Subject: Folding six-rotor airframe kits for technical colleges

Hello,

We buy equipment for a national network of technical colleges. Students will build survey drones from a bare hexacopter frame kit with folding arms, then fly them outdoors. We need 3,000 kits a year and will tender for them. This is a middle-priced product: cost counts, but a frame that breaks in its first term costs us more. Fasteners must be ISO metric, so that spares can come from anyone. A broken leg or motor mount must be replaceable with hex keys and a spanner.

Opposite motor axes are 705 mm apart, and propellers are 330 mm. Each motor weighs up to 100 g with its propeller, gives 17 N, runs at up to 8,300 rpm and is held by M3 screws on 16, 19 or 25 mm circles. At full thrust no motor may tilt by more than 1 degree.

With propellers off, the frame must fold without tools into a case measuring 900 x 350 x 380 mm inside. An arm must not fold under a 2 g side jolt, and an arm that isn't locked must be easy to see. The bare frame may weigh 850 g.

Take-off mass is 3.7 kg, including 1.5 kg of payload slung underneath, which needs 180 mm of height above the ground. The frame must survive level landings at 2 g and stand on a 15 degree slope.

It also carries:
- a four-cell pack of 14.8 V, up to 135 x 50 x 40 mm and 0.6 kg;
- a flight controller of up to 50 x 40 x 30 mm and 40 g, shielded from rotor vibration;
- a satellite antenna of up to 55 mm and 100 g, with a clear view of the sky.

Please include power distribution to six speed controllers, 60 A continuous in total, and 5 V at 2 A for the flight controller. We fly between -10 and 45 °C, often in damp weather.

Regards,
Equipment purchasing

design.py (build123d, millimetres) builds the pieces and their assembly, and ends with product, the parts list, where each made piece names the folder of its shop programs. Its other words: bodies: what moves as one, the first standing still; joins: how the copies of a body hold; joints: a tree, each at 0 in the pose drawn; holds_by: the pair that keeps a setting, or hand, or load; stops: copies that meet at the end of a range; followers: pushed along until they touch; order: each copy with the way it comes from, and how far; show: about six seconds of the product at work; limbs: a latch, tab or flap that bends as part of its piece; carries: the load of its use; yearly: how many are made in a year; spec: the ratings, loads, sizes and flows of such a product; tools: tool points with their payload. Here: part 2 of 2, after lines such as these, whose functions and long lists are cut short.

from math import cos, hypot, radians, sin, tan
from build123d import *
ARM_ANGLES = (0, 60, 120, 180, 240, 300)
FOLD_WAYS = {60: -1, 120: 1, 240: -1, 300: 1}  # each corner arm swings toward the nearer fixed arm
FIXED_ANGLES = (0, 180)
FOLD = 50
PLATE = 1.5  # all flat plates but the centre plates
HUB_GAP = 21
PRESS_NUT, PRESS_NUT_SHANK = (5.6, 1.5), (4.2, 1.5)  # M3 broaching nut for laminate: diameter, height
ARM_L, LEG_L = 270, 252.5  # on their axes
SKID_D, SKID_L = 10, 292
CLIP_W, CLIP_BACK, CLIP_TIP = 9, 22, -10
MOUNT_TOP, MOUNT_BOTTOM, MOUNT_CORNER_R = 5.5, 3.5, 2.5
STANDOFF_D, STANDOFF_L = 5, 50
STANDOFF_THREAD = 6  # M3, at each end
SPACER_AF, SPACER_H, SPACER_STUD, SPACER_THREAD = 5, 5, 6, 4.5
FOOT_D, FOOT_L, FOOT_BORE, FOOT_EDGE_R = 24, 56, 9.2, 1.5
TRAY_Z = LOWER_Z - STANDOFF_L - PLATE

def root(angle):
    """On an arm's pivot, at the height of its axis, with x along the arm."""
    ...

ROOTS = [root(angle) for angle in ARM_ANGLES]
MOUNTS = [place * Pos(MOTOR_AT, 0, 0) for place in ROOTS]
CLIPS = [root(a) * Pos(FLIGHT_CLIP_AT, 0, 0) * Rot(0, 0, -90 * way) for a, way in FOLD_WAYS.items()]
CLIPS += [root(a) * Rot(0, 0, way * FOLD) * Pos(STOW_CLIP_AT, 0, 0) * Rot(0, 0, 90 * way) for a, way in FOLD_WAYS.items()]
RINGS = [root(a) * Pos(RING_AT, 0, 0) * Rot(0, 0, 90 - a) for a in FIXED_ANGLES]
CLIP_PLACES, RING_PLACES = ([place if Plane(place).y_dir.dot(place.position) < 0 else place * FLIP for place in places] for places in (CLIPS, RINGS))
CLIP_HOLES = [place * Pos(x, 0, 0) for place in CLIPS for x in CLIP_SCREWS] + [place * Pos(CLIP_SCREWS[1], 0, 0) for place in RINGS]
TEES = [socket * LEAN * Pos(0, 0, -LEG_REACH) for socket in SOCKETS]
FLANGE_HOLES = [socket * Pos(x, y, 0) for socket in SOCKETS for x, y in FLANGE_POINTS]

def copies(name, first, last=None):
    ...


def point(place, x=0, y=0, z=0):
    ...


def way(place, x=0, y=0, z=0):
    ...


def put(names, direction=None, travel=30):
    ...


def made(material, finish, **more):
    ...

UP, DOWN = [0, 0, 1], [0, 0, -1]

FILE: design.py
CARBON_TUBE = "3K twill carbon-epoxy tube, roll-wrapped over 0/90 unidirectional plies, ground to -0.1, matt, 70 GPa along it at least"
CARBON = made("phenolic laminate", "#2a2a2c plastic")
BLACK_NYLON = made("PA6-GF30", "#1d1d1f plastic")
RED_NYLON = made("PA6-GF30", "#d2342b plastic")
RED_ACETAL = made("acetal (POM)", "#d2342b plastic")  # UV-stabilised; unlike nylon it keeps its spring when it is damp and warm
MADE = {
    "Lower plate": CARBON, "Upper plate": CARBON, "Antenna deck": CARBON, "Battery tray": CARBON, "Controller plate": CARBON, "Motor plate": CARBON,
    "Arm tube": CARBON, "Leg tube": CARBON, "Skid tube": CARBON,
    "Arm clip": RED_ACETAL, "Arm ring": RED_NYLON, "Root sleeve": RED_NYLON,
    "Mount upper shell": BLACK_NYLON, "Mount lower shell": BLACK_NYLON, "Leg socket": BLACK_NYLON, "Skid tee": BLACK_NYLON,
    "Foam foot": made("foam", "#303032 foam"),
    "Power board": made("FR4", "black plastic"),
}
LOCK = " thread lock"  # a pre-applied patch: the rotors shake every screw
# Tighten M2 to 0.15 N m, M2.5 to 0.3 and M3 to 0.5, but a folding arm's pivot nut only until the arm drags with 0.3 N m,
# and the screws and nuts of the board's nylon spacers only to 0.03 N m.
BLACK_STEEL = {
    "Clip screw": "ISO4762 M2.5x6" + LOCK, "Socket screw": "ISO7380 M3x8" + LOCK, "Mount screw": "ISO4762 M2.5x10" + LOCK,
    "Standoff screw": "ISO7380 M3x6" + LOCK, "Tee ear screw": "ISO4762 M2x10" + LOCK, "Tee screw": "ISO4762 M2x16" + LOCK,
    "Ring bolt": "ISO4762 M2.5x30", "Ring nut": "ISO10511 M2.5",
    "Board screw": "ISO7380 M2.5x5",  # the nylon spacer's thread grips it
}
BRIGHT_STEEL = {
    "Pivot bolt": "ISO7045 M3x30", "Pivot nut": "ISO10511 M3", "Cross bolt": "ISO4762 M3x25", "Cross bolt nut": "ISO10511 M3",
    "Mount nut": "ISO4032 M2.5", "Spacer nut": "ISO4032 M2.5", "Tee nut": "ISO4032 M2",
}
ARM_NAMES = {60: "rear right", 120: "rear left", 240: "front left", 300: "front right"}  # as seen from the front
# Each corner arm: its name, its number among the six, the numbers of its flight and stowage clips, and its folded angle.
FOLDING = [(ARM_NAMES[a], ARM_ANGLES.index(a) + 1, k, k + len(FOLD_WAYS), FOLD_WAYS[a] * FOLD) for k, a in enumerate(FOLD_WAYS, 1)]
FIXED = [ARM_ANGLES.index(a) + 1 for a in FIXED_ANGLES]
JAWS = [(f"{name} {use} clip, {jaw} jaw", clip, f"Arm tube-{n}", side * round(way(CLIP_PLACES[clip - 1], z=1)[2]))
        for name, n, flight, stow, _ in FOLDING for use, clip in (("flight", flight), ("stowage", stow)) for jaw, side in (("upper", 1), ("lower", -1))]
JAW_HINGE, JAW_Z, JAW_SWING, JAW_BOX_Z = 3, HUB_GAP / 2 - 1.6, 6.6, 5
PAYLOAD_KG, THRUST = 1.5, 17
TAKE_OFF_KG, LANDING_G = 3.7, 2  # with motors, pack and payload
CLIP_COUNT = len(CLIP_HOLES)
# Each post between the plates, with the angle of the arm that it slides onto, if any, and the numbers of its upper inserts and screws.
POST_SCREWS = [(2 * k + 1, 2 * k + 2) for k in range(len(CLIPS))] + [(2 * len(CLIPS) + k + 1,) for k in range(len(RINGS))]
HUB_POSTS = list(zip(copies("Arm clip", 1, len(CLIPS)) + copies("Arm ring", 1, len(RINGS)), [*FOLD_WAYS, *[None] * len(FOLD_WAYS), *FIXED_ANGLES], POST_SCREWS))


def arm_copies(n):
    singles = [f"{name}-{n}" for name in ("Root sleeve", "Arm tube", "Cross bolt", "Cross bolt nut", "Mount upper shell", "Mount lower shell", "Motor plate")]
    return singles + copies("Mount screw", 8 * n - 7, 8 * n) + copies("Mount nut", 8 * n - 7, 8 * n)


def post_steps(n):
    """Heat-set the inserts of a clip or ring; slide it along its tube, or stand it on the plate."""
    copy, angle, upper = HUB_POSTS[n - 1]
    lower = [CLIP_COUNT + k for k in upper]
    steps = [put([copy]), put(copies("Clip insert", *upper), UP, 10), put(copies("Clip insert", *lower), DOWN, 10)]
    onto = put([f"@post {n}"], UP) if angle is None else put([f"@post {n}"], way(root(angle), x=1), ARM_L)
    return [{"group": f"post {n}", "steps": steps}, onto, put(copies("Clip screw", *lower), DOWN, 15)]


def arm_steps(n):
    place = ROOTS[n - 1]
    steps = [put([f"Root sleeve-{n}"]), put([f"Arm tube-{n}"], way(place, x=1)), put([f"Cross bolt-{n}"], way(place, y=-1)), put([f"Cross bolt nut-{n}"], way(place, y=1), 10)]
    return [{"group": f"arm {n}", "steps": steps}, put([f"@arm {n}"], UP)]


def leg_steps(n):
    """The whole leg goes on from outside, and comes off the same way. Its cross bolt is drawn tight before the flange's screws."""
    place, bolt = TEES[n - 1], len(ROOTS) + n
    steps = [put([f"Skid tee-{n}"]), put([f"Skid tube-{n}"], way(place, y=1), SKID_L), put([f"Leg tube-{n}"], way(place, z=1)),
             put([*copies("Tee nut", 2 * n - 1, 2 * n), f"Tee nut-{4 + n}"], way(place, x=-1), 15),
             put([*copies("Tee ear screw", 2 * n - 1, 2 * n), f"Tee screw-{n}"], way(place, x=1)),
             put([f"Foam foot-{2 * n - 1}"], way(place, y=1), FOOT_L + 5), put([f"Foam foot-{2 * n}"], way(place, y=-1), FOOT_L + 5),
             put([f"Leg socket-{n}"], way(place, z=1), 40), put([f"Cross bolt-{bolt}"], way(place, y=-1)), put([f"Cross bolt nut-{bolt}"], way(place, y=1), 10)]
    return [{"group": f"leg {n}", "steps": steps}, put([f"@leg {n}"], DOWN), put(copies("Socket screw", 4 * n - 3, 4 * n), DOWN, 10)]


def female(d, pitch, start, end):
    return {"male": False, "d": d, "pitch": pitch, "from": [0, 0, start], "to": [0, 0, end]}


product = {
    "name": "Folding hexacopter frame kit, 705 mm",
    "yearly": 3000,
    "pieces": {
        **{name: {"folder": name.lower().replace(" ", "_"), **words} for name, words in MADE.items()},
        **{name: {"bought": size, "finish": "blackened steel"} for name, size in BLACK_STEEL.items()},
        **{name: {"bought": size, "finish": "stainless steel"} for name, size in BRIGHT_STEEL.items()},
        "Clip insert": {"bought": "INSERT M2.5x4"},
        "Socket nut": {"bought": "broaching nut M3 for laminate, knurled shank, hole 4.2", "material": "stainless steel 304", "finish": "stainless steel", "grams": 0.3,
                       "threads": [female(3, 0.5, PRESS_NUT[1], -PRESS_NUT_SHANK[1])]},
        "Standoff": {"bought": "round aluminium standoff M3 x 50, 5 across, female at both ends, anodised", "material": "aluminium 6061-T6",
                     "finish": "#b01820 anodised aluminium", "grams": 2.4,
                     "threads": [female(3, 0.5, 0, STANDOFF_THREAD), female(3, 0.5, STANDOFF_L, STANDOFF_L - STANDOFF_THREAD)]},
        "Damper ball": {"bought": "hollow flight controller damper ball, silicone 30 Shore A, wall 0.6, for 5.5 holes", "material": "silicone", "finish": "#8fd0ee rubber", "grams": 0.3},
        "Board spacer": {"bought": "nylon hexagon spacer M2.5 x 5, male and female", "material": "PA6", "finish": "#d8d8e0 plastic", "grams": 0.15,
                         "threads": [{"male": True, "d": 2.5, "pitch": 0.45, "from": [0, 0, 0], "to": [0, 0, -SPACER_STUD]}, female(2.5, 0.45, SPACER_H, SPACER_H - SPACER_THREAD)]},
    },
    "bodies": {"hub": ["Lower plate-1"], **{f"{name} arm": arm_copies(n) for name, n, *_ in FOLDING}},
    "joins": [
        *([f"Clip insert-{face + k}", post, "press"] for post, _, screws in HUB_POSTS for k in screws for face in (0, CLIP_COUNT)),
        *([nut, "Lower plate-1", "press"] for nut in copies("Socket nut", 1, len(FLANGE_HOLES))),
        *([collar, f"Arm tube-{n}", "clamp"] for k, n in enumerate(FIXED, 1) for collar in (f"Arm ring-{k}", f"Root sleeve-{n}")),
        *([f"Leg socket-{n}", f"Leg tube-{n}", "clamp"] for n in (1, 2)),
        *([f"Mount upper shell-{n}", f"Arm tube-{n}", "clamp"] for n in range(1, 7)),  # both shells together are the clamp
        *([f"Skid tee-{n}", f"{name}-{n}", "clamp"] for n in (1, 2) for name in ("Leg tube", "Skid tube")),
        *([f"Foam foot-{k + 1}", f"Skid tube-{k // 2 + 1}", "press"] for k in range(4)),
        *([damper, plate, "snap"] for damper in copies("Damper ball", 1, 4) for plate in ("Power board-1", "Controller plate-1")),
    ],
    # The jaws' crests catch the tube, with 3 N m or more, 10 N at the motor. Folded, it is the stowage clip that holds it
    "joints": [{"name": f"{name} fold", "type": "hinge", "on": "hub", "moves": f"{name} arm", "at": point(ROOTS[n - 1]), "axis": UP,
                "range": sorted([0, folded]), "holds_by": [f"Arm clip-{flight}", f"Arm tube-{n}"]} for name, n, flight, _, folded in FOLDING],
    "stops": [{"joint": f"{name} fold", "at": at, "between": [f"Arm tube-{n}", f"Arm clip-{clip}"]}
              for name, n, flight, stow, folded in FOLDING for at, clip in ((0, flight), (folded, stow))],
    "limbs": [{"name": name, "of": f"Arm clip-{clip}", "box": [[CLIP_TIP - 1, -CLIP_W, min(side * JAW_BOX_Z, side * HUB_GAP)], [JAW_HINGE, CLIP_W, max(side * JAW_BOX_Z, side * HUB_GAP)]],
               "at": point(CLIP_PLACES[clip - 1], JAW_HINGE, 0, side * JAW_Z), "axis": way(CLIP_PLACES[clip - 1], y=side), "range": [0, JAW_SWING]} for name, clip, _, side in JAWS],
    "followers": [{"joint": name, "between": [name, arm], "toward": -1} for name, _, arm, _ in JAWS],
    "order": [
        put(["Lower plate-1"]),
        put(copies("Socket nut", 1, len(FLANGE_HOLES)), UP, 10),
        put(copies("Standoff", 5, 8), DOWN), put(copies("Standoff screw", 5, 8), UP, 15),
        *(step for n in range(1, 7) for step in arm_steps(n)),
        *(step for slides in (True, False) for n, (_, angle, _) in enumerate(HUB_POSTS, 1) if (angle is not None) == slides for step in post_steps(n)),
        {"group": "upper plate", "steps": [
            put(["Upper plate-1"]),
            put(copies("Board spacer", 1, 4), UP, 15), put(copies("Spacer nut", 1, 4), DOWN, 10),
            put(copies("Standoff", 1, 4), UP), put(copies("Standoff screw", 9, 12), DOWN, 15)]},
        put(["@upper plate"], UP),
        put(copies("Pivot bolt", 1, 6), UP, 35), put(copies("Pivot nut", 1, 6), DOWN, 10),
        put(copies("Ring bolt", 1, 2), UP, 35), put(copies("Ring nut", 1, 2), DOWN, 10), put(copies("Clip screw", 1, CLIP_COUNT), UP, 15),
        {"group": "board", "steps": [put(["Power board-1"]), put(copies("Damper ball", 1, 4), UP, 15)]},
        put(["@board"], UP, 60), put(copies("Board screw", 1, 4), UP, 15),
        put(["Controller plate-1"], UP, 50),
        put(["Antenna deck-1"], UP), put(copies("Standoff screw", 1, 4), UP, 15),
        put(["Battery tray-1"], DOWN), put(copies("Standoff screw", 13, 16), DOWN, 15),
        put(copies("Mount lower shell", 1, 6), DOWN), put(copies("Mount upper shell", 1, 6), UP), put(copies("Motor plate", 1, 6), UP),
        put(copies("Mount screw", 1, 48), UP, 20), put(copies("Mount nut", 1, 48), DOWN, 15),
        *leg_steps(1), *leg_steps(2),
    ],
    "show": [
        {"move": {f"{name} fold": folded for name, *_, folded in FOLDING[2:]}, "seconds": 1.5},
        {"move": {f"{name} fold": folded for name, *_, folded in FOLDING[:2]}, "seconds": 1.5},
        {"move": {f"{name} fold": folded for name, *_, folded in FOLDING}, "seconds": 0.8},
        {"move": {f"{name} fold": 0 for name, *_ in FOLDING}, "seconds": 2.2},
    ],
    "tools": [{"on": "Battery tray-1", "at": [0, 0, round(TRAY_Z + PLATE, 1)], "payload_kg": PAYLOAD_KG}],
    "carries": [{"on": ["Battery tray-1"], "newtons": round(9.81 * PAYLOAD_KG)}],
    # The kit has no drives or cables. Its builder solders the pack's lead and six speed controllers to the power board,
    # which gives the flight controller 5 V at up to 2 A. "rpm" and the thrust are those of the advised motors.
    "spec": {"grams": 709, "use": "outdoor", "celsius": [-10, 45], "rpm": 8300, "loads": [
        *({"on": f"Motor plate-{n}", "newtons": THRUST, "way": UP, "at": point(MOUNTS[n - 1], z=MOUNT_TOP)} for n in (1, 2)),
        {"on": "Skid tube-1", "newtons": round(9.81 * TAKE_OFF_KG * LANDING_G / 2), "way": UP, "at": point(TEES[0])}]},
}
